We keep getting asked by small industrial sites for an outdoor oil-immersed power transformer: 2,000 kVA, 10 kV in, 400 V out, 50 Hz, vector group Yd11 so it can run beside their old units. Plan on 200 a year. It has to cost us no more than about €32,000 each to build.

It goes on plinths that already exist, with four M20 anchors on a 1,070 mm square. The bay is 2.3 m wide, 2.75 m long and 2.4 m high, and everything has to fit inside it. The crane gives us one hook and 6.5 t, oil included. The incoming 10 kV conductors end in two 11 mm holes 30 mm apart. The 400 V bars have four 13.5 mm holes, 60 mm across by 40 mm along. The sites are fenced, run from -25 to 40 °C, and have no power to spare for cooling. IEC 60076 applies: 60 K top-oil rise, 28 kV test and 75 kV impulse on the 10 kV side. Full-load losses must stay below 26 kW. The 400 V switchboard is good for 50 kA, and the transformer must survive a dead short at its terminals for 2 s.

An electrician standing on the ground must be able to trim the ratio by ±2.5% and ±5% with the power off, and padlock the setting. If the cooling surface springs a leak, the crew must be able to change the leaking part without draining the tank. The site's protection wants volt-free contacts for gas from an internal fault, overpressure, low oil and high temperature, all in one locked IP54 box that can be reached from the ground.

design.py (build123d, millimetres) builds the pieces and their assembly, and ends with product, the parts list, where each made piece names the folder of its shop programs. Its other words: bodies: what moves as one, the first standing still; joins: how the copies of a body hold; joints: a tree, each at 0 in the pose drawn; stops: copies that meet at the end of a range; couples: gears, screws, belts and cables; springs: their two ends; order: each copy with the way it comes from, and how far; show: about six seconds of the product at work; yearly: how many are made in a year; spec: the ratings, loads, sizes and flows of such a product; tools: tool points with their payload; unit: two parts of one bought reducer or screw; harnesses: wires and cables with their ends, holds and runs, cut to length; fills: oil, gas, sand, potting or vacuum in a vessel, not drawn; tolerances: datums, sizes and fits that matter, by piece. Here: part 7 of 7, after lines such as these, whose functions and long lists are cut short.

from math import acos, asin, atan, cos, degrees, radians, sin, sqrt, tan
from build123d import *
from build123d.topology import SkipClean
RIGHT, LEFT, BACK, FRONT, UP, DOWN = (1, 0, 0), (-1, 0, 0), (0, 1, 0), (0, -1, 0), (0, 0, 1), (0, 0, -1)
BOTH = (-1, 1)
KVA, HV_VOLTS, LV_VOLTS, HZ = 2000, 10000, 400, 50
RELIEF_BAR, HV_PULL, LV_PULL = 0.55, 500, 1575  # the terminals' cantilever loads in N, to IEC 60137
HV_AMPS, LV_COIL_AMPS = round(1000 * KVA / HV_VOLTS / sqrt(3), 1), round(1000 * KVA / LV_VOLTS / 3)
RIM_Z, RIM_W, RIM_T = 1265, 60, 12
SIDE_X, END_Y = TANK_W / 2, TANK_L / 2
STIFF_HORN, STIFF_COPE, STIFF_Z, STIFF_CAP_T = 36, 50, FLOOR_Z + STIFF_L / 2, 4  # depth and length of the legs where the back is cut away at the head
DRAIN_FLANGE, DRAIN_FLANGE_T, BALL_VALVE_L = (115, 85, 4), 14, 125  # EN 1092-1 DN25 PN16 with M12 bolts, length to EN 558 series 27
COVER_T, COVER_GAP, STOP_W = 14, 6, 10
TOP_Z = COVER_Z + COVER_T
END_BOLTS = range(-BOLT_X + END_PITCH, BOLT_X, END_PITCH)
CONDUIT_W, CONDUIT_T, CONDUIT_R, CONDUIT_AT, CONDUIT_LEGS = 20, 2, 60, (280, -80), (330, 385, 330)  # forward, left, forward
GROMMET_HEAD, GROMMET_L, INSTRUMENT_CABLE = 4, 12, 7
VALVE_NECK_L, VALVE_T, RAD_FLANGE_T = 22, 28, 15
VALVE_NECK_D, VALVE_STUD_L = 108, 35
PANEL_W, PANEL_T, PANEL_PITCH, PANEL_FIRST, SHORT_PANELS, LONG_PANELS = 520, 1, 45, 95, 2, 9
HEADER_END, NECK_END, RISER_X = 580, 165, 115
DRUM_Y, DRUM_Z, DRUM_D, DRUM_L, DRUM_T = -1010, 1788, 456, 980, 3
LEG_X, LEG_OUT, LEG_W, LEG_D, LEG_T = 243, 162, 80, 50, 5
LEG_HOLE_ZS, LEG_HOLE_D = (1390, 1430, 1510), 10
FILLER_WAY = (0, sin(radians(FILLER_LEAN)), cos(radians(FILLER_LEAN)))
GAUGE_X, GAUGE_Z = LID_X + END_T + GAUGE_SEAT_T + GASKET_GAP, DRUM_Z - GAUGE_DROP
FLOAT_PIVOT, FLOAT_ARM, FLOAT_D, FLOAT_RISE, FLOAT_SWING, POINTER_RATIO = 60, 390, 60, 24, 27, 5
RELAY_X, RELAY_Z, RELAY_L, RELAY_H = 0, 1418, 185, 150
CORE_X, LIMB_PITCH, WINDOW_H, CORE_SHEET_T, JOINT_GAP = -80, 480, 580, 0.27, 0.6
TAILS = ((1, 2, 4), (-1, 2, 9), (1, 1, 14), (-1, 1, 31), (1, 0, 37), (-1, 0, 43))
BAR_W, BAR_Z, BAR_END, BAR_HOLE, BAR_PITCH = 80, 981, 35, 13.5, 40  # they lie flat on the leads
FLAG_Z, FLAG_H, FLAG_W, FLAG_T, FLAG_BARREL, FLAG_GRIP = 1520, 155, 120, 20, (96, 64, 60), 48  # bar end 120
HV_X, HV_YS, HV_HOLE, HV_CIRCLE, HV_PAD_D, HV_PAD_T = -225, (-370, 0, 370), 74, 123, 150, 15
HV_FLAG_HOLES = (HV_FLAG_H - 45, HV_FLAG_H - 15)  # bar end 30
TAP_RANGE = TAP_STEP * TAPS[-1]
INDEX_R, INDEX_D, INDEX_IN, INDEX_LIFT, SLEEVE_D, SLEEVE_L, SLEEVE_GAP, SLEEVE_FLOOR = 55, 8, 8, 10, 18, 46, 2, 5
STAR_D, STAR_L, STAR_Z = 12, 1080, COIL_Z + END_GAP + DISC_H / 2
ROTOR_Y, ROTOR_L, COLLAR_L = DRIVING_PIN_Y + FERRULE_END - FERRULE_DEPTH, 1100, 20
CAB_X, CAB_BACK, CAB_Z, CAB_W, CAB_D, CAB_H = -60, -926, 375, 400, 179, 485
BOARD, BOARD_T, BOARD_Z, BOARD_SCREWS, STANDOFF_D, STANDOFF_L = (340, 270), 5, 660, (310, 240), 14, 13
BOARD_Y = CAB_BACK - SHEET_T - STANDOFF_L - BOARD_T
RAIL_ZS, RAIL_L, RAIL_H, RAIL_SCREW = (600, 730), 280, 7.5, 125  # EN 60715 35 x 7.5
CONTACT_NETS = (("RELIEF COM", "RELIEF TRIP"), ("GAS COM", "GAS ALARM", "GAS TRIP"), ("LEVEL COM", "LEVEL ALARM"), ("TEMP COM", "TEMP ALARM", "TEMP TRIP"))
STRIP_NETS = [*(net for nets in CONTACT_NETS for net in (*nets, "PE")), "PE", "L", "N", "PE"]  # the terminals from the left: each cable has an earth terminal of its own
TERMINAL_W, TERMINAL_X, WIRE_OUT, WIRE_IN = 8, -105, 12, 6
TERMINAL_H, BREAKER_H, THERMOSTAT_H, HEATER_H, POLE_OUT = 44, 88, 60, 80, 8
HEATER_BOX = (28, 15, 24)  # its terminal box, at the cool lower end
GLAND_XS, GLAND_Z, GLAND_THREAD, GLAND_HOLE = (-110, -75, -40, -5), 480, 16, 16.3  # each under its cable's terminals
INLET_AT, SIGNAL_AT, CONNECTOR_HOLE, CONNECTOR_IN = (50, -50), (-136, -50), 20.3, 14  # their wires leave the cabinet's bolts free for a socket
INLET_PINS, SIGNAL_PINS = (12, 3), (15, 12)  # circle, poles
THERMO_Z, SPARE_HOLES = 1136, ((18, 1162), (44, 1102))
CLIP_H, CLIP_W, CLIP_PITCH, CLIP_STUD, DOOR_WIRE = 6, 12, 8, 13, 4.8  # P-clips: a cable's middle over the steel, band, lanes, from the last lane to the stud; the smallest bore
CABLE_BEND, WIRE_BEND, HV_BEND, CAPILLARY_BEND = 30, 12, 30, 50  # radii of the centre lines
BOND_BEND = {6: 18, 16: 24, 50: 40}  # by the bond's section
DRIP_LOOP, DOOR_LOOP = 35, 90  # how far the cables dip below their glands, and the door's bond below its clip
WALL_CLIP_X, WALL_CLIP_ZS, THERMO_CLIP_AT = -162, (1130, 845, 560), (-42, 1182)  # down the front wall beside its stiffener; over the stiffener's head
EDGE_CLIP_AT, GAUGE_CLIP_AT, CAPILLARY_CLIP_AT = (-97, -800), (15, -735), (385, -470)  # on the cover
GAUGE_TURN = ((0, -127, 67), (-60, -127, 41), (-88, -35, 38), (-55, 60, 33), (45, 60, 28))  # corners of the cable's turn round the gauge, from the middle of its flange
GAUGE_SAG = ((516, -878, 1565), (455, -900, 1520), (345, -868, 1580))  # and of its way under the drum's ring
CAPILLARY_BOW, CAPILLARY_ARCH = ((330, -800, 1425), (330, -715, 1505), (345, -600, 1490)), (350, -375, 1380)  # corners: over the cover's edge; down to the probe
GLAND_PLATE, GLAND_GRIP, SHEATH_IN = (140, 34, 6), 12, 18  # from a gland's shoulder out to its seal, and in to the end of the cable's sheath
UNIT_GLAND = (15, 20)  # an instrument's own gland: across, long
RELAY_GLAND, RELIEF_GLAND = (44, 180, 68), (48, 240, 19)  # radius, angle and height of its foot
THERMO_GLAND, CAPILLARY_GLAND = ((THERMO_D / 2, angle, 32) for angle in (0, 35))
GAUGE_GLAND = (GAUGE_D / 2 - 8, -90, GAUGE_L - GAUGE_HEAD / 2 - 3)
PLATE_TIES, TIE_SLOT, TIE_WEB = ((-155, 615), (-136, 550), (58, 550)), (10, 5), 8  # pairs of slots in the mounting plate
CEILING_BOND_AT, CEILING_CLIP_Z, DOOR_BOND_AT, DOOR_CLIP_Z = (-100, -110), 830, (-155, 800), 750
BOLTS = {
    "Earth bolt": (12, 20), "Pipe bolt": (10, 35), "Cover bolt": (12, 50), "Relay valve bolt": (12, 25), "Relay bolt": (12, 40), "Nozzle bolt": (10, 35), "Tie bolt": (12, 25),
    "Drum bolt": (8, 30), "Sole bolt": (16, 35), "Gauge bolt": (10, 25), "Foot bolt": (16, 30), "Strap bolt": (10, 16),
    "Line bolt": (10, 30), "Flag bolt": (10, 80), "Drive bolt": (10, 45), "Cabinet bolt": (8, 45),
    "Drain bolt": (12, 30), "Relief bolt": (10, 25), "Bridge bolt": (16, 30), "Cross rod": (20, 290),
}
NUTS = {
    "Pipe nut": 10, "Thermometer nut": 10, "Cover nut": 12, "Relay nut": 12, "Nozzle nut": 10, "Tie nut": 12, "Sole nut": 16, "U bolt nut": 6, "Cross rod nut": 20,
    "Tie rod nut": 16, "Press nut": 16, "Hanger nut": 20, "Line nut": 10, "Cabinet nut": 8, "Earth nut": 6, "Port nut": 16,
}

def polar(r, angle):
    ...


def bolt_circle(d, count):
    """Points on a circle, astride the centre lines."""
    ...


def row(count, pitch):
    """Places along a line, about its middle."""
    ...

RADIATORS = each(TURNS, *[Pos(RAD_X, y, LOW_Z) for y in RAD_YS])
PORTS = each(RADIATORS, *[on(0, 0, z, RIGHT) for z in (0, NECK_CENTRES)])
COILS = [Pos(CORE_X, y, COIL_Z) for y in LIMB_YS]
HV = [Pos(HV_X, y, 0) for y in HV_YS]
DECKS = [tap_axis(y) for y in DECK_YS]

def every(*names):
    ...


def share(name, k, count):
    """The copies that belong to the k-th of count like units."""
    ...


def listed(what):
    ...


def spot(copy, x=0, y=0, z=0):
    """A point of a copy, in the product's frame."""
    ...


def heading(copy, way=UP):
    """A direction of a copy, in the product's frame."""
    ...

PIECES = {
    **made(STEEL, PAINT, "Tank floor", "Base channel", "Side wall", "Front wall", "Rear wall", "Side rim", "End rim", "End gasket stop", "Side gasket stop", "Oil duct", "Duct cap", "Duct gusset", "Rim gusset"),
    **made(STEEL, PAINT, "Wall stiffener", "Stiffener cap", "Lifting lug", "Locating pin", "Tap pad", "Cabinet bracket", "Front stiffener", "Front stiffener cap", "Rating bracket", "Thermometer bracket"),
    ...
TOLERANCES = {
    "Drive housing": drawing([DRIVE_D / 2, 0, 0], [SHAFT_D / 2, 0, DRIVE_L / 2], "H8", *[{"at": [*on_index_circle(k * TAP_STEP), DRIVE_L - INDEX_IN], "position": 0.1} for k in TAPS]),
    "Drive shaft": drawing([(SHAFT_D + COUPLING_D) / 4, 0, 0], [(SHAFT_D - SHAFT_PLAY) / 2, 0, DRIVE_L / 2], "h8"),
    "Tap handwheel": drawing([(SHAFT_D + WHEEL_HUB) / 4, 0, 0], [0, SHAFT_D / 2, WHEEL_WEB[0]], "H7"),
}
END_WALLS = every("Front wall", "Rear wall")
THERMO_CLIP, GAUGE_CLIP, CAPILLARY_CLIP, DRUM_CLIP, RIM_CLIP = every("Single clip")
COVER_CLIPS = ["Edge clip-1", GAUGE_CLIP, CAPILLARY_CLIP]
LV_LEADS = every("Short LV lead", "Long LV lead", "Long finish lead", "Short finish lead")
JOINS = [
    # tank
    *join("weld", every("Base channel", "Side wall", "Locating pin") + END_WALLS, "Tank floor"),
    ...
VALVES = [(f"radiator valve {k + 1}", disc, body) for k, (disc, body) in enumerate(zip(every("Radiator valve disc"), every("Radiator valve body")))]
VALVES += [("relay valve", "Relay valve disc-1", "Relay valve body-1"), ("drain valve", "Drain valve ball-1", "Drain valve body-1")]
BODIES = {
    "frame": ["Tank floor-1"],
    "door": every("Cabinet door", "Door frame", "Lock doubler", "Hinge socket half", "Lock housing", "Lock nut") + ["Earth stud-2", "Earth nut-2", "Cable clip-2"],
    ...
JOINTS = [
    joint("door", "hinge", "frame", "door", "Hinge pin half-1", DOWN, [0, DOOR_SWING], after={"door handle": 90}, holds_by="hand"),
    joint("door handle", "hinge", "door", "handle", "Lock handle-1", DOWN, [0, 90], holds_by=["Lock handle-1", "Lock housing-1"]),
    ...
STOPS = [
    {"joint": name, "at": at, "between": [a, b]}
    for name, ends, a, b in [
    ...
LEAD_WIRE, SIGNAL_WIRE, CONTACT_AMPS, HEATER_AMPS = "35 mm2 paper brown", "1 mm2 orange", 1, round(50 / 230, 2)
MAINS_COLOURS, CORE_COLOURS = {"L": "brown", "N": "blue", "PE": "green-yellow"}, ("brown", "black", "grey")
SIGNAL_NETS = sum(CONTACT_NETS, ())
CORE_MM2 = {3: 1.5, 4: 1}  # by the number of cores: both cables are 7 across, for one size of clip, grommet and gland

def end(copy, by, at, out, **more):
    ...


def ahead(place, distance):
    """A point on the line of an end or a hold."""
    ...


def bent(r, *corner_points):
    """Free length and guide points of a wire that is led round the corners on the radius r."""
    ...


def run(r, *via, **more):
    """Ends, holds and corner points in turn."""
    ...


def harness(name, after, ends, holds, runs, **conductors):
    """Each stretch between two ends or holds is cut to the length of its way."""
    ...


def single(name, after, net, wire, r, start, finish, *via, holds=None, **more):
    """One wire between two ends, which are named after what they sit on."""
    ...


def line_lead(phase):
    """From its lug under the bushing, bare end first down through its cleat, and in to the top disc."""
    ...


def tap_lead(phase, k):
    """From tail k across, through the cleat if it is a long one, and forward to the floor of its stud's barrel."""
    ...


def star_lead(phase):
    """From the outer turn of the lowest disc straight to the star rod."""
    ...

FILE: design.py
# ---- Instrument cables: cross-linked, for 125 C, oil and sunlight; each comes wired into its instrument


def from_gland(copy, r, angle, z):
    return end(copy, "lead", spot(copy, *polar(r + UNIT_GLAND[1], angle), z), heading(copy, (*polar(1, angle), 0)))


def grip(copy, at, along):
    return {"by": copy, "at": list(at), "along": list(along)}


def clipped(clip, along, lane=0):
    return grip(clip, spot(clip, 0, lane, CLIP_H), along)


def clamp(copy, height, side, x=0):
    """A ferrule in the lower (-1) or upper (1) clamp of a device on a rail."""
    return end(copy, "ferrule", spot(copy, x, side * height / 2, WIRE_OUT), (0, 0, side))


def terminal(k, side):
    return clamp("Earth terminal-1" if STRIP_NETS[k] == "PE" else "Terminal block-1", TERMINAL_H, side, k * TERMINAL_W)


def terminal_tag(net):
    """The contacts' terminals are numbered; the others bear their nets' names."""
    return f"X1-{SIGNAL_NETS.index(net) + 1 if net in SIGNAL_NETS else net}"


def instrument_cable(k, name, colour, instrument, ties, *via, first_runs=()):
    """From an instrument by way of via to lane k of the wall's clips, down to a drip loop and gland k, and from there core by core to its terminals."""
    nets, first, gland = (*CONTACT_NETS[k], "PE"), STRIP_NETS.index(CONTACT_NETS[k][0]), f"Cable gland-{k + 1}"
    cores = [(net, str(n + 1), MAINS_COLOURS.get(net) or CORE_COLOURS[n], CONTACT_AMPS * (net != "PE")) for n, net in enumerate(nets)]
    wall = {f"wall {n + 1}": clipped(clip, DOWN, -LANES[k]) for n, clip in enumerate(every("Wall clip"))}
    seal, strip = grip(gland, spot(gland, z=GLAND_GRIP), FRONT), {"by": "strip", "at": spot(gland, z=-SHEATH_IN), "along": FRONT}
    terminals = {terminal_tag(net): terminal(first + n, -1) for n, net in enumerate(nets)}
    drip = [*[(WALL_CLIP_X + LANES[k], LANE_Y - out, GLAND_Z - DRIP_LOOP) for out in (0, 2 * CABLE_BEND)], ahead(seal, -CABLE_BEND)]
    return harness(
        name, "Cabinet nut-1", {"unit": instrument, "strip": strip, **terminals}, {**ties, **wall, "gland": seal},
        [
            *first_runs, run(CABLE_BEND, *via, *wall, *drip, "gland", "strip"),
            *[run(WIRE_BEND, "strip", (strip["at"][0], WIRE_Y, GLAND_Z), ahead(place, 3 * WIRE_BEND), key, dressed=True) for key, place in terminals.items()],
        ],
        cables=[{"kind": f"{len(nets)}G{CORE_MM2[len(nets)]} {colour} cable", "from": "unit", "to": "strip", "cores": [[net, pin, pin, shade, amps] for net, pin, shade, amps in cores]}],
        wires=[[net, f"strip.{pin}", f"{key}.1", f"{CORE_MM2[len(nets)]} mm2 {shade}", amps] for (net, pin, shade, amps), key in zip(cores, terminals)],
    )


def round_the_rim(k):
    """Lane k from the clip at the cover's edge: round the rim without touching it, past the gusset, and over the stiffener's head."""
    x, out, low = EDGE_XS[k], -END_Y - RIM_W - CABLE_BEND, LANE_Z - 2 * CABLE_BEND - k * INSTRUMENT_CABLE
    return ["edge", (x, out, LANE_Z), (x, out, low), (x, LANE_Y - CLIP_PITCH, low), (WALL_CLIP_X + LANES[k], LANE_Y, low - 23)]


def at_the_edge(k):
    return {"edge": clipped("Edge clip-1", FRONT, EDGE_XS[k] - EDGE_CLIP_AT[0])}


def relief_cable():
    """Down beside the standpipe and through the conduit, which takes it past the live bushings."""
    valve, (first, across, _) = from_gland("Relief valve body-1", *RELIEF_GLAND), CONDUIT_LEGS
    grommets = {key: grip(copy, spot(copy, z=(GROMMET_HEAD - GROMMET_L) / 2), FRONT) for key, copy in zip(("conduit in", "conduit out"), every("Conduit grommet"))}
    inside = [spot("Cable conduit-1", x, -first) for x in (0, -across)]
    return instrument_cable(
        0, "Relief valve cable", "grey", valve, grommets | at_the_edge(0), "unit", ahead(valve, CABLE_BEND + 2), ahead(grommets["conduit in"], -2 * CABLE_BEND),
        "conduit in", *[tuple(p) for p in bent(CONDUIT_R, grommets["conduit in"]["at"], *inside, grommets["conduit out"]["at"])[1:]], "conduit out", *round_the_rim(0),
    )


def relay_cable():
    relay = from_gland("Gas relay-1", *RELAY_GLAND)
    return instrument_cable(1, "Gas relay cable", "grey", relay, at_the_edge(1), "unit", ahead(relay, CABLE_BEND), ahead(at_the_edge(1)["edge"], -CABLE_BEND - CLIP_W), *round_the_rim(1))


def gauge_cable():
    """A turn of spare length hangs round the gauge's neck; it goes on under the drum's ring, down the rear leg, where stainless ties hold it through the holes, and along the cover."""
    gauge = from_gland("Gauge case-1", *GAUGE_GLAND)
    leg = {f"leg {n + 1}": {"tie": "Mirrored drum leg-1", "at": [LEG_X - 20, DRUM_Y + LEG_OUT + 4, z], "along": DOWN} for n, z in enumerate(LEG_HOLE_ZS[::-2])}
    clips = {"drum": clipped(DRUM_CLIP, DOWN), **leg, "cover": clipped(GAUGE_CLIP, LEFT), **at_the_edge(2)}
    turn = run(CABLE_BEND, "unit", *[spot("Gauge case-1", *point) for point in GAUGE_TURN], ahead(clips["drum"], -25), "drum")
    sag = run(CABLE_BEND, "drum", ahead(clips["drum"], CABLE_BEND), *GAUGE_SAG, ahead(leg["leg 1"], -70), "leg 1", cover="sleeve")  # sleeved where it rounds the leg
    return instrument_cable(
        2, "Level gauge cable", "black", gauge, clips, *leg, ahead(leg["leg 2"], CABLE_BEND), ahead(clips["cover"], -2 * CABLE_BEND), "cover",
        ahead(clips["edge"], -CABLE_BEND - 2 * CLIP_W), *round_the_rim(2), first_runs=(turn, sag),
    )


def thermometer_cable():
    """Turns in behind the thermometer's bracket, and passes over the stiffener's head."""
    dial, clip = from_gland("Thermometer-1", *THERMO_GLAND), clipped(THERMO_CLIP, LEFT)
    turn = ahead(dial, CABLE_BEND + 2)
    return instrument_cable(
        3, "Thermometer cable", "grey", dial, {"head": clip}, "unit", turn, (turn[0], LANE_Y - CLIP_H, THERMO_Z + 25), ahead(clip, -CABLE_BEND), "head", (WALL_CLIP_X + LANES[3], LANE_Y, THERMO_CLIP_AT[1]),
    )


def capillary():
    """An armoured copper tube, sealed to dial and probe and never cut: its spare length stands in a bow over the cover's corner."""
    dial, probe = from_gland("Thermometer-1", *CAPILLARY_GLAND), end("Thermometer probe-1", "lead", spot("Thermometer probe-1", z=12), UP)
    rim, cover = clipped(RIM_CLIP, UP), clipped(CAPILLARY_CLIP, BACK)
    way = run(CAPILLARY_BEND, "dial", ahead(rim, -35), "rim", ahead(rim, 40), *CAPILLARY_BOW, ahead(cover, -60), "cover", ahead(cover, 40), CAPILLARY_ARCH, ahead(probe, 58), "probe")
    tube = {"kind": "black armoured capillary hose", "d": INSTRUMENT_CABLE, "from": "dial", "to": "probe"}
    return harness("Thermometer capillary", "Thermometer probe-1", {"dial": dial, "probe": probe}, {"rim": rim, "cover": cover}, [way], cables=[tube])


# ---- Wiring of the cabinet, laid on the bench before the duct's lid goes on; one wire in each clamp


def plate_tie(k, d):
    """A tie through a pair of slots in the mounting plate, round a bundle d across that runs down."""
    x, z = PLATE_TIES[k]
    return {"tie": "Mounting plate-1", "at": [CAB_X + x, BOARD_Y - d / 2, z], "along": DOWN}


def connector(copy, by, pins, names):
    """The back of a panel connector."""
    return end(copy, by, spot(copy, z=CONNECTOR_IN), UP, pins={name: spot(copy, x, y, CONNECTOR_IN) for name, (x, y) in zip(names, bolt_circle(*pins))})


def in_duct(place):
    """Where the wire from a clamp meets the middle of the duct."""
    return place["at"][0], WIRE_Y, BOARD_Z


def signal_wires():
    """From the terminals along the duct to the left, down the plate, and in a sleeve over its edge to the signal connector. Orange, as they stay live with the breaker off."""
    terminals = {terminal_tag(net): terminal(STRIP_NETS.index(net), 1) for net in SIGNAL_NETS}
    plug = connector("Signal connector-1", "solder", SIGNAL_PINS, [str(n + 1) for n in range(len(SIGNAL_NETS))])
    forks = {f"fork {n + 1}": {"at": [place["at"][0] - WIRE_BEND, WIRE_Y, BOARD_Z], "along": LEFT} for n, place in enumerate(list(terminals.values())[:-1])}
    ties, keys, duct = {"plate 1": plate_tie(0, 11), "plate 2": plate_tie(1, 11)}, list(forks), {"in": "Wiring duct-1"}
    return harness(
        "Signal wires", "Connector nut-1", {**terminals, "X3": plug}, forks | ties,
        [
            *[run(WIRE_BEND, key, in_duct(place), fork, dressed=True) for (key, place), fork in zip(terminals.items(), keys + keys[-1:])],
            *[run(WIRE_BEND, a, b, **duct) for a, b in zip(keys[1:], keys)],
            run(CABLE_BEND, keys[0], in_duct(ties["plate 1"]), "plate 1", ahead(ties["plate 1"], 15), ahead(ties["plate 2"], -15), "plate 2", cover="ties"),
            run(CABLE_BEND, "plate 2", ahead(ties["plate 2"], 8), ahead(plug, 90), "X3", cover="sleeve"),
        ],
        wires=[[net, f"{key}.1", f"X3.{n + 1}", SIGNAL_WIRE, CONTACT_AMPS] for n, (net, key) in enumerate(zip(SIGNAL_NETS, terminals))],
    )


def supply_wires():
    """From the mains inlet, in a sleeve, to the last three terminals."""
    inlet, first = connector("Mains inlet-1", "ferrule", INLET_PINS, ("PE", "L", "N")), STRIP_NETS.index("L")
    terminals = {terminal_tag(net): terminal(first + n, -1) for n, net in enumerate(MAINS_COLOURS)}
    fork = {"at": ahead(terminals["X1-N"], 4 * WIRE_BEND), "along": UP}
    return harness(
        "Supply wires", "Connector nut-1", {"X2": inlet, **terminals}, {"fork": fork},
        [run(CABLE_BEND, "X2", ahead(inlet, 45), ahead(fork, -20), "fork", cover="sleeve"), *[run(WIRE_BEND, "fork", ahead(fork, 8), ahead(place, 15), key, dressed=True) for key, place in terminals.items()]],
        wires=[[net, f"X2.{net}", f"{terminal_tag(net)}.1", f"1.5 mm2 {colour}", HEATER_AMPS * (net != "PE")] for net, colour in MAINS_COLOURS.items()],
    )


def link(name, net, start, finish, *via):
    """One 230 V wire between two clamps."""
    return single(name, "Connector nut-1", net, (f"1.5 mm2 {MAINS_COLOURS[net[0]]}", HEATER_AMPS), WIRE_BEND, start, finish, *via, dressed=True)


def breaker_feed(net, pole):
    start, finish = terminal(STRIP_NETS.index(net), 1), clamp("Heater breaker-1", BREAKER_H, -1, pole * POLE_OUT)
    return link(f"Breaker feed {net}", net, start, finish, ahead(start, 31), ahead(finish, 19))


def thermostat_feed():
    start, finish = clamp("Heater breaker-1", BREAKER_H, 1, -POLE_OUT), clamp("Thermostat-1", THERMOSTAT_H, 1)
    return link("Thermostat feed", "L1", start, finish, *[(place["at"][0], WIRE_Y, LOOP_Z) for place in (start, finish)])


def heater_wires():
    """Silicone wires from thermostat, breaker and earth terminal; in a glass-fibre sleeve they pass 20 from the heater, and enter it from below."""
    ends = {"L": clamp("Thermostat-1", THERMOSTAT_H, -1), "N": clamp("Heater breaker-1", BREAKER_H, 1, POLE_OUT), "PE": terminal(len(STRIP_NETS) - 1, 1)}
    heater, tie = clamp("Cabinet heater-1", HEATER_H + 2 * HEATER_BOX[1], -1) | {"row": RIGHT, "pitch": TERMINAL_W}, plate_tie(2, 7)
    x, low = tie["at"][0], ahead(heater, 55)
    fork = {"at": [x, WIRE_Y, BOARD_Z - 2 * WIRE_BEND], "along": DOWN}
    return harness(
        "Heater wires", "Connector nut-1", {**ends, "E1": heater}, {"fork": fork, "plate": tie},
        [
            *[run(WIRE_BEND, key, in_duct(ends[key]), in_duct(fork), "fork", dressed=True) for key in ("L", "PE")],
            run(WIRE_BEND, "N", (ends["N"]["at"][0], WIRE_Y, LOOP_Z), (x, WIRE_Y, LOOP_Z), "fork", dressed=True),
            run(2 * WIRE_BEND, "fork", ahead(fork, 45), ahead(tie, -12), "plate", ahead(tie, 6), (x, WIRE_Y, low[2]), low, "E1", cover="sleeve", dressed=True),
        ],
        wires=[[net, f"{key}.1", f"E1.{n + 1}", f"1.5 mm2 silicone {MAINS_COLOURS[key]}", HEATER_AMPS * (key != "PE")] for n, (net, key) in enumerate(zip(("L2", "N1", "PE"), ends))],
    )


# ---- Earth bonds: one ring lug on each stud or bolt, on a face that is bare and greased


def under(fastener, out, seat=None):
    """A ring lug to DIN 46234 under a bolt's head, or under a nut on the stud or bolt that is its seat."""
    name = fastener.rpartition("-")[0]
    return end(seat or fastener, f"ring M{NUTS.get(name) or BOLTS[name][0]}", spot(fastener), out, row=heading(fastener))


def on_stud(k, out):
    return under(f"Earth nut-{k}", out, f"Earth stud-{k}")


def bond(name, after, mm2, start, finish, *via, kind="flex", **more):
    return single(f"{name} bond", after, "PE", [f"{mm2} mm2 {kind} green-yellow"], BOND_BEND[mm2], start, finish, *via, **more)

def bow(name, after, mm2, start, finish, reach, **more):
    """A bond that leaves both its lugs straight."""
    return bond(name, after, mm2, start, finish, ahead(start, reach), ahead(finish, reach), **more)


def door_bond():
    """Hangs in a U between a clip behind the cabinet's upper lip and one on the door; the U opens as the door does."""
    # Its two nuts are only run on beforehand; it is fitted, and they are tightened, with the hung door open
    ceiling, door = on_stud(6, FRONT), on_stud(2, DOWN)
    clips = {key: clipped(copy, way) for key, copy, way in zip(("lip", "door"), every("Cable clip"), (DOWN, UP))}
    (x, y, _), low = clips["lip"]["at"], DOOR_CLIP_Z - DOOR_LOOP
    return bond("Door", "Hinge pin-1", 6, ceiling, door, (x, y, ceiling["at"][2]), "lip", *[(*clip["at"][:2], low) for clip in clips.values()], "door", holds=clips)


def cover_bond():
    """Bent into a bow that stands clear of the rim."""
    cover, tank = under("Earth bolt-4", LEFT), under("Earth bolt-3", LEFT)
    (x, _, top), (_, _, low), y = ahead(cover, 90), tank["at"], END_Y + RIM_W + 45
    return bond("Cover", "Earth bolt-4", 50, cover, tank, ahead(cover, 90), (x - 20, y, top), (x - 20, y - 20, low), ahead(tank, 60), dressed=True)


def clamp_bond():
    """Under the oil, slack for the hangers' play. It goes on with the core's strap, and is bolted to the cover once the active part hangs from it."""
    return bow("Clamp", "Strap bolt-1", 16, under("Strap bolt-1", RIGHT), on_stud(5, RIGHT) | {"after": "Earth nut-5"}, 50, kind="PTFE")


LANES, LANE_Y, LANE_Z = row(len(CONTACT_NETS), CLIP_PITCH), -END_Y - CLIP_H, TOP_Z + CLIP_H
EDGE_XS = [EDGE_CLIP_AT[0] + lane for lane in row(3, CLIP_PITCH)]
WIRE_Y, LOOP_Z = BOARD_Y - RAIL_H - WIRE_OUT, RAIL_ZS[1] + BREAKER_H / 2 + 2 * WIRE_BEND  # the plane of the clamps; the loops over the breaker
HARNESSES = [
    *[line_lead(phase) for phase in range(3)],
    *[tap_lead(phase, k) for phase in range(3) for k in range(len(TAILS))],
    *[star_lead(phase) for phase in range(3)],
    relief_cable(), relay_cable(), gauge_cable(), thermometer_cable(), capillary(),
    signal_wires(), supply_wires(), breaker_feed("L", -1), breaker_feed("N", 1), thermostat_feed(), heater_wires(),
    clamp_bond(), cover_bond(), door_bond(),
    bow("Rail", "Earth nut-1", 6, terminal(STRIP_NETS.index("L") - 1, -1), on_stud(1, UP), 35),
    bow("Cabinet", "Earth nut-4", 6, on_stud(3, DOWN), on_stud(4, UP), 25),
    bow("Relay valve", "Relay valve bolt-6", 16, under("Relay valve bolt-6", LEFT), under("Relay valve bolt-2", LEFT) | {"after": "Relay valve bolt-2"}, 55),
    bow("Gas relay", "Relay nut-1", 16, under("Relay bolt-4", LEFT), under("Relay nut-1", LEFT, "Relay bolt-1"), 48),
]


# ---- Order of assembly


def put(what, way=None, travel=300):
    """One step: the copies come from way."""
    return [{"put": listed(what), **({"from": list(way), "travel": travel} if way else {})}]


def fit(what, travel=100, way=UP):
    """Steps in which each copy comes along its own way."""
    copies = listed(what)
    return [step for shared in dict.fromkeys(heading(c, way) for c in copies) for step in put([c for c in copies if heading(c, way) == shared], shared, travel)]


def wind(what):
    return [{"put": listed(what), "in_place": "wound"}]


def steer(what, *path):
    return [{"put": listed(what), "path": [list(move) for move in path]}]


def slip(what, travel, *moves):
    """One step: the copies come in from the side, by the moves, and go the last travel along their own axis."""
    return steer(what, [travel * v for v in heading(listed(what)[0])], *moves)


def singly(what, travel):
    return [step for copy in listed(what) for step in fit(copy, travel)]


def by_side(what, axis=0, middle=0):
    """The copies on each side of a middle plane, with the side."""
    return [(s, [c for c in listed(what) if s * (spot(c)[axis] - middle) > 0]) for s in BOTH]


def from_both_sides(what, travel, axis=0, middle=0):
    return [step for _, side in by_side(what, axis, middle) for step in fit(side, travel)]


def unit(name, way, travel, *steps):
    """A group that is built aside and then brought in."""
    return [{"group": name, "steps": sum(steps, [])}, *put([f"@{name}"], way, travel)]


def valve_steps():
    return [step for k, way in enumerate((RIGHT, LEFT)) for step in put(share("Radiator valve body", k, 2) + share("Radiator valve disc", k, 2), way)]


def port_steps(k, rise):
    """The nuts are handed in between the tank and the first panel."""
    sides = by_side(share("Port nut", k, len(PORTS)), 1, PORTS[k].position.Y)
    return [step for s, nuts in sides for step in slip(nuts, VALVE_STUD_L - RAD_FLANGE_T + 5, (0, s * 20, 0), (0, 0, rise), (0, s * 2200, 0))]


def radiator_steps(k):
    def own(name):
        return share(name, k, len(RADIATORS))

    out = heading(own("Lower header")[0])
    halves = own("Short panel half") + own("Long panel half")
    panels = [unit(f"panel {k + 1}.{n + 1}", out, HEADER_END, put(a), put(b, out, 50)) for n, (a, b) in enumerate(zip(halves[::2], halves[1::2]))]
    return unit(
        f"radiator {k + 1}", out, 700,
        put(own("Lower header")), *panels[:SHORT_PANELS], put(own("Neck header"), UP), put(own("Header riser"), UP), fit(own("Header cap")[1:2]), put(own("Top header"), UP), *panels[SHORT_PANELS:],
        fit(own("Header cap")[::2]), fit(own("Radiator flange"), way=DOWN), fit(own("Long brace") + own("Short brace"), way=RIGHT), fit(own("Tie lug"), way=BACK),
        put(own("Radiator eye"), UP), fit(every("Plug boss")[2 * k : 2 * k + 2]), fit(every("Screw plug")[2 * k : 2 * k + 2]),
    ) + port_steps(2 * k, 250) + port_steps(2 * k + 1, -250)


def coil_steps(k):
    def own(name):
        return share(name, k, len(COILS))

    start, finish = LV_LEADS[k :: len(COILS)]
    return unit(
        f"coil {k + 1}", UP, 900,
        put(own("Core cylinder")), put(own("Inner duct mat"), UP, 600),
        unit(f"LV coil {k + 1}", UP, 600, put(own("LV winding")), put([start, finish], UP, 600), wind(own("Edge strip")), fit(own("Lead cover"), 600, DOWN)),
        put(own("Cooling duct mat") + own("Outer duct mat"), DOWN, 600), put(own("Main cylinder"), DOWN, 600),
        fit(own("Dovetail strip"), 600, DOWN), put(own("Key spacers"), DOWN, 600), wind(own("Lower HV winding") + own("HV winding")),
    ) + put(own("Core wedge") + own("Support rod") + own("Edge rod"), UP, 900)


def clamp_steps(k, name, *lining):
    """An upper clamp comes down over the tie rods with its pressing screws in it."""
    return unit(f"upper clamp {k + 1}", UP, 300, put(name), *lining, put(share("Pressing screw", k, 2), DOWN))


def deck_steps(k):
    """Arm, contact, deck and collar are threaded on the shaft from behind; the first stud waits until the collars are pinned."""

    def own(name):
        return share(name, k, len(DECKS))

    deck = [put(own("Tap deck")), put(own("Tap cleat"), BACK), fit(own("Contact stud")[1:]), fit(own("Contact nut")[1:], 40), fit("Stop peg" if k == 0 else [])]
    arm = put(own("Rotor arm"), BACK, ROTOR_L) + fit(f"Cross pin-{k + 2}") + put(own("Contact spring"), BACK) + put(own("Contact shoe"), BACK)
    return arm + unit(f"deck {k + 1}", BACK, ROTOR_L, *deck) + put(own("Thrust collar"), BACK, ROTOR_L) + fit(f"Cross pin-{k + 5}", way=DOWN)


def hv_bushing_steps(k):
    def own(name):
        return share(name, k, len(HV))

    return unit(
        f"HV bushing {k + 1}", UP, 400,
        put(own("HV porcelain")), fit(own("HV cushion"), way=DOWN), fit(own("HV clamp half"), 150, RIGHT),
        unit(f"HV stem {k + 1}", DOWN, 500, put(own("HV socket")), fit(own("HV stem")), put(own("HV spring washer"), UP, 500), fit(own("Socket cushion"), 500), fit(own("Stem tube"), 500)),
        *[fit(own(name)) for name in ("HV cap gasket", "HV cap stop ring", "HV cap", "HV stem nut", "HV lock nut", "HV terminal", "Line bolt", "Line nut")],
    )


def flange_steps(k):
    return fit(share("Pipe bolt", k, 2), 40) + singly(share("Pipe nut", k, 2), 12)


UP_THE_LINE = heading("Gas relay-1", FRONT)
TANK_STEPS = [
    put("Base channel"), put("Tank floor", UP), put("Locating pin", UP), fit("Side wall"), fit(END_WALLS), fit("End rim", way=BACK), fit("Side rim", way=RIGHT), put(every("End gasket stop", "Side gasket stop"), UP),
    fit("Oil duct"), fit(every("Duct gusset", "Rim gusset"), 300, RIGHT), valve_steps(), fit("Duct cap"), fit("Wall stiffener"), fit("Lifting lug", way=RIGHT), fit(every("Wall clip") + [THERMO_CLIP, RIM_CLIP]),
    fit(every("Earth pad")[:3] + every("Drain pipe", "Tap pad", "Front stiffener", "Rating bracket", "Thermometer bracket"), 300), fit("Drain flange", 300), put("Tap pointer", FRONT),
    *[slip(cap, 2 * STIFF_CAP_T, [100 * v for v in heading(cap, BACK)]) for cap in every("Stiffener cap")], *[slip(cap, STIFF_CAP_T + 1, (0, -100, 0)) for cap in every("Front stiffener cap")],
    unit("lower bracket", FRONT, 300, put("Cabinet bracket-1"), fit("Earth stud-4", 200)), fit("Cabinet bracket-2", 300),
]
COVER_STEPS = [
    put("Tank cover"), put(every("Hanger boss") + ["Earth stud-5"], DOWN), put(["Earth pad-4", *COVER_CLIPS], UP),
    put(every("LV plate", "HV pad", "Thermometer pocket", "Right arm", "Left arm", "Gas pipe", "Relief pipe", "Cable conduit", "Cover lug"), UP),
    fit(every("Plug boss")[-1:]), put(every("Pipe elbow", "Relief flange"), UP), put("Relay flange-2", UP_THE_LINE), fit(every("Screw plug")[-2:-1]), put("Hanger rod", DOWN),
    put(every("HV stud", "HV gasket", "LV gasket"), UP), put(every("HV stop ring", "LV stop ring"), UP),
    *[hv_bushing_steps(k) for k in range(len(HV))], *[slip(nuts, 20, (s * 60, 0, 0), (0, 0, 600)) for s, nuts in by_side("HV clamp nut", 0, HV_X)],
    put("LV porcelain", UP), put("LV cushion", DOWN), put("LV inner porcelain", DOWN), put("Collar cushion", DOWN), put("LV stem", DOWN, 500),
    put("LV cap gasket", UP), put("LV cap stop ring", UP), put("LV cap", UP), put("LV spring washer", UP), put("LV stem nut", UP), put("LV flag", UP), fit("Flag bolt", 90), fit("Flag nut", 50),
]
TAP_STEPS = [
    put("Rotor shaft"), put("Rotor nose", FRONT), fit(["Driving pin-1", "Cross pin-1"]), *[deck_steps(k) for k in range(len(DECKS))], put("Star rod", BACK, STAR_L),
    *[fit(every(name)[:: len(TAILS)], 60) for name in ("Contact stud", "Contact nut")],
]
BAR_STEPS = [
    put("Long delta bar"), put("Bar cleat-1", FRONT, 600), put("Bar cleat-2", BACK), put("Short delta bar-1", FRONT), put("Short delta bar-2", BACK, 400),
]
ACTIVE_STEPS = [
    put("Core foot"), put("Foot liner", UP), put("Core yoke-1", UP), put(every("Outer limb", "Centre limb"), UP), wind("Limb band"), fit(every("Clamp liner")[:2]),
    put("Lower clamp-1", LEFT), unit("bracketed clamp", RIGHT, 300, put("Lower clamp-2"), put("Deck bracket", RIGHT)),
    fit(every("Cross rod")[:2], 400), fit(every("Cross rod nut")[:2]), wind(every("Yoke band")[:2]), from_both_sides("Foot bolt", 40, 0, CORE_X), put("Press bar", UP), put("Lower end ring", UP, 900),
    *[coil_steps(k) for k in range(len(COILS))],
    fit(every("Upper end ring", "Notched end ring"), 300, RIGHT), put("Phase barrier", UP, 900), put(every("Upper press bar", "Press block"), UP), put("Core yoke-2", UP), put("Tie rod", UP, 900),
    clamp_steps(0, "HV side clamp", put("Notched liner", RIGHT), put("Strap packer", RIGHT)), put("Clamp liner-3", UP), clamp_steps(1, "LV side clamp"),
    fit(every("Cross rod")[2:], 400), fit(every("Cross rod nut")[2:]), from_both_sides("Tie rod nut", 40, 0, CORE_X), wind(every("Yoke band")[2:]),
    put(every("Core earth strap", "Yoke liner"), UP), put("Lifting plate", UP), put("Lead cleat", LEFT),
    fit(every("Strap bolt", "Bridge bolt")), unit("delta bars", RIGHT, 300, *BAR_STEPS), fit("Cleat bolt"), put("Lead nut plate", RIGHT), fit("Lead bolt"),
    put("Flexible link", UP), put(every("Nut plate")[:3], RIGHT), fit("Link bolt", 45), unit("tap changer", RIGHT, 300, *TAP_STEPS), fit("Deck bolt"),
    unit("cover", UP, 400, *COVER_STEPS), fit("Hanger nut", 50), steer("Nut plate-6", (0, 120, 0), (300, 0, 0)), put(every("Nut plate")[3:5], RIGHT), fit("Palm bolt", 55),
    slip("Lug bolt", 28, (-300, 0, 0)), slip("Earth nut-5", 15, (-300, 0, 0)),
    *[slip(nuts, 55, (s * 300, 0, 0)) for s, nuts in by_side("Press nut", 0, CORE_X)],  # they lock the pressing screws once the active part is dried and its coils are pressed again
]
DRIVE_STEPS = [
    put("Drive housing"), fit("Stop pin"), unit("sealed shaft", BACK, 200, put("Drive shaft"), put("Coupling sleeve", BACK), fit("Cross pin-8"), fit("Shaft O ring-1", 120), fit("Shaft O ring-2", 120)),
    unit("handwheel", FRONT, 100, put("Tap handwheel"), put("Index sleeve", BACK), put("Index spring", BACK), put("Index pin", BACK), fit("Index knob")), fit("Cross pin-9", 150, DOWN),
]
DRUM_STEPS = [
    put("Drum shell"), put(every("Drum saddle", "Drop pipe", "Breather pipe", "Sludge boss"), DOWN, 600), put(every("Drum eye", "Drum nozzle"), UP), put("Pipe stay", FRONT), put("Filler neck", FILLER_WAY),
    fit(every("Drum end", "Drum ring")), put("Nozzle flange", UP), put(every("Drum leg", "Mirrored drum leg", "Pipe flange"), DOWN), put("Leg sole", DOWN), put("Relay flange-1", BACK),
    fit("Drum gasket"), unit("drum cover", RIGHT, 100, put("Drum cover"), fit(["Gauge seat-1", DRUM_CLIP]), put("Drum stop ring", LEFT)), fit("Drum bolt"),
    fit(["Gauge gasket-1", "Relief stop ring-2"]),
    steer(every("Gauge case", "Gauge pointer", "Gauge float", "Gauge glass"), (45, 0, 0), (FLOAT_ARM * cos(radians(FLOAT_RISE)) - 45, 0, -FLOAT_ARM * sin(radians(FLOAT_RISE))), (200, 0, 0)),
    from_both_sides("Gauge bolt", 30, 2, GAUGE_Z), fit(every("Screw plug")[-1:]), put("Filler plug", FILLER_WAY),
    put(every("Nozzle gasket", "Nozzle stop ring"), UP), unit("vent pipe", FRONT, 300, put("Vent pipe"), put(every("Nozzle lid", "Vent flange"), DOWN)), fit("Nozzle bolt", 40), singly("Nozzle nut", 12),
    fit("U bolt"), fit("U bolt nut", 30), fit(every("Pipe gasket") + every("Pipe stop ring")[2:]), put(every("Breather", "Blank flange"), DOWN), flange_steps(0), flange_steps(1),
]
CABINET_STEPS = [
    put("Cabinet shell"), put(every("Plate standoff", "Gland plate") + ["Earth stud-1"], FRONT), fit(every("Cabinet spacer") + ["Earth stud-3"]), fit("Cabinet floor", way=DOWN), put("Hinge pin half", LEFT),
    unit("ceiling", UP, 100, put("Cabinet ceiling"), fit(["Earth stud-6", "Cable clip-1"], 30)), put("Roof soffit", UP), put("Cabinet roof", UP), fit("Roof gable"),
    fit("Mounting plate", 300), fit("Plate screw", 300), fit(every("DIN rail", "Wiring duct"), 300), fit(every("Rail screw", "Duct screw", "Strip standoff"), 300), fit("Terminal block", 300), fit("Earth terminal", 300),
    fit(every("End stop", "Cabinet heater", "Heater breaker", "Thermostat"), 300), fit("Cable gland"),
    put(every("Mains inlet", "Signal connector"), DOWN), slip("Connector nut", 45, (10, 0, 0), (0, -300, 0)),
    *[slip(copy, 40, (0, -300, 0)) for copy in every("Louvre filter")], fit("Door seal"), fit(["Earth nut-1", "Duct lid-1"], 300), slip("Earth nut-6", 50, (0, -300, 0)),
]
DOOR_STEPS = [
    put("Cabinet door"), fit("Lock doubler"), put("Door frame", BACK), put("Hinge socket half", LEFT), fit("Earth stud-2"),
    fit(every("Lock housing", "Lock handle")), fit("Lock nut"), fit("Lock cam"), fit(["Cam screw-1", "Earth nut-2", "Cable clip-2"]),
]
# The weldments are leak-tested and painted before they are fitted out, the active part is dried before it goes in, and the oil comes last; these have no steps
ORDER = [
    *TANK_STEPS, put("Cover gasket", UP), unit("active part", UP, 1400, *ACTIVE_STEPS), put("Cover bolt", UP, 55),
    from_both_sides(every("Cover nut")[: 2 * len(END_BOLTS)], 25, 1), from_both_sides(every("Cover nut")[2 * len(END_BOLTS) :], 25),
    fit(every("Drive gasket", "Drive stop frame"), 300), unit("tap drive", FRONT, 400, *DRIVE_STEPS), fit("Drive bolt", 50),
    put(["Drain gasket-1", "Pipe stop ring-1"], BACK), put(every("Drain valve body", "Drain valve ball"), BACK), put(["Drain gasket-2", "Pipe stop ring-2"], BACK),
    put("Drain blank", BACK), fit("Drain bolt", 32), fit("Earth bolt"),
    fit(every("Rating plate", "Thermometer", "Thermometer glass"), 300), fit("Rating screw"), slip("Thermometer nut", 15, (70, 0, 0), (0, 0, -20), (0, -300, 0)), put("Thermometer probe", UP),
    put(["Relief gasket-1", "Relief stop ring-1"], UP), put(every("Relief valve body", "Relief valve disc"), UP), fit("Relief bolt"), fit("Conduit grommet", 20),
    put(["Gas pipe gasket-1", "Relay stop ring-1"], UP_THE_LINE), put("Gas relay", UP_THE_LINE), fit("Relay bolt", 45), from_both_sides("Relay nut", 15, 0, RELAY_X), fit(every("Rain hood", "Relief hood"), 300), fit("Hood screw"),
    put("Relay gasket-2", UP_THE_LINE), put(every("Relay valve body", "Relay valve disc"), UP_THE_LINE),
    *[slip(bolts, 28, (s * 150, 0, 0), (0, 0, 600)) for s, bolts in by_side(every("Relay valve bolt")[4:], 0, RELAY_X)], put("Relay gasket-1", UP_THE_LINE),
    unit("conservator", FRONT, 700, *DRUM_STEPS), from_both_sides("Sole bolt", 100), fit("Sole nut", 40), fit(every("Relay valve bolt")[:4]),
    fit("Port gasket", 200), *[radiator_steps(k) for k in range(len(RADIATORS))],
    put("Tie bar", BACK, 2200), fit("Tie bolt"), fit("Tie nut", 25),
    unit("cabinet", FRONT, 400, *CABINET_STEPS), fit(every("Cabinet bolt")[:2], 300), slip(every("Cabinet bolt")[2:], 70, (0, 0, -20), (0, -300, 0)), fit("Cabinet nut", 30), slip("Earth nut-3", 15, (-100, 0, 0), (0, -600, 0)), slip("Earth nut-4", 15, (0, 0, -100), (0, -600, 0)),
    fit("Strip cover", 300), fit("Strip screw", 300),  # once the instruments' cables are connected
    [{"group": "door", "steps": sum(DOOR_STEPS, [])}], steer(["@door"], (-20, 0, 0), (0, -300, 0)), put("Hinge pin", DOWN, 80),
]

product = {
    "name": "Three-phase oil-immersed power transformer, 2000 kVA, 10 kV / 400 V",
    "yearly": 200,
    "pieces": PIECES,
    "bodies": BODIES,
    "joins": JOINS,
    "joints": JOINTS,
    "stops": STOPS,
    "couples": [{"follows": "gauge pointer", "drive": "oil level", "ratio": POINTER_RATIO, "between": ["Gauge pointer-1", "Gauge float-1"], "unit": True}],
    "springs": [{"copy": "Index spring-1", "from": ["index", spot("Index spring-1")], "to": ["tap rotor", spot("Index sleeve-1", z=SLEEVE_L - SLEEVE_FLOOR)]}],
    "harnesses": HARNESSES,
    "order": sum(ORDER, []),
    "fills": [{"in": "Tank floor-1", "of": "mineral oil", "litres": 1500}],
    "tolerances": TOLERANCES,
    "show": [
        {"move": {"door handle": 90}, "seconds": 0.5},
        {"move": {"door": 115}, "seconds": 1.5},
        {"move": {"index pin": INDEX_LIFT}, "seconds": 0.4},
        {"move": {"tap changer": TAP_RANGE}, "seconds": 1.2},
        {"move": {"index pin": 0}, "seconds": 0.4},
        {"move": {"oil level": 25}, "seconds": 1},
        {"move": {name: 90 for name, _, _ in VALVES[:-1]}, "seconds": 1},
    ],
    "spec": {
        "size": [2070, 2470, 2145],
        "grams": 5900000,
        "volts": HV_VOLTS,
        "amps": HV_AMPS,
        "hz": HZ,
        "ka": 41,  # at the 400 V terminals
        "bil_kv": 75,
        "watts_lost": 23000,
        "cooling": "ONAN",
        "ip": "IP54",  # the cabinet
        "use": "outdoor",
        "celsius": [-25, 40],
        "hot": {"Cabinet heater-1": 70},
        "loads": [
            *[{"in": vessel, "bar": RELIEF_BAR} for vessel in every("Tank floor", "Drum shell")],
            {"on": "HV terminal-1", "newtons": HV_PULL, "way": LEFT, "at": spot("HV terminal-1", z=HV_FLAG_HOLES[0])},
            {"on": "LV flag-1", "newtons": LV_PULL, "way": RIGHT, "at": spot("LV flag-1", z=FLAG_H - BAR_PITCH)},
            {"joint": "tap changer", "newton_metres": 10},
        ],
        "flows": [
            {"of": "mineral oil", "bar": RELIEF_BAR, "in": spot("Drop pipe-1", z=-5), "out": spot("Gas pipe-1", z=5 - COVER_T), "open": {"relay valve": 0}, "shut": {"relay valve": 90}},
            {"of": "mineral oil", "bar": RELIEF_BAR, "in": spot("Drain pipe-1"), "out": spot("Drain valve body-1", y=BALL_VALVE_L / 2 - 5), "open": {"drain valve": 90}, "shut": {"drain valve": 0}, "bore": 25},
        ],
        "swap": {"pull": [0, 0, 1], "grip": "Lifting lug-1", "release": "anchor bolts, terminal bolts and the cabinet's two plugs", "live": False, "tools": True},
        "mates": [
            ["Radiator flange-1", "radiator"],
            ["Radiator valve body-3", "radiator seat"],
            ["HV porcelain-1", "bushing 24/250"],
            ["HV pad-1", "tank hole 24/250"],
            ["LV porcelain-1", "bushing 1/3150"],
            ["LV plate-1", "tank hole 1/3150"],
            ["LV flag-1", "bar end 120"],
            ["LV stem-1", "bar end 80"],
            ["HV terminal-1", "bar end 30"],
            ["DIN rail-1", "DIN rail"],
            ["Heater breaker-1", "DIN foot"],
            ["Cabinet shell-1", "gland hole M16"],
            ["Cabinet floor-1", "gland hole M20"],
            ["Earth pad-1", "M12"],
        ],
    },
}
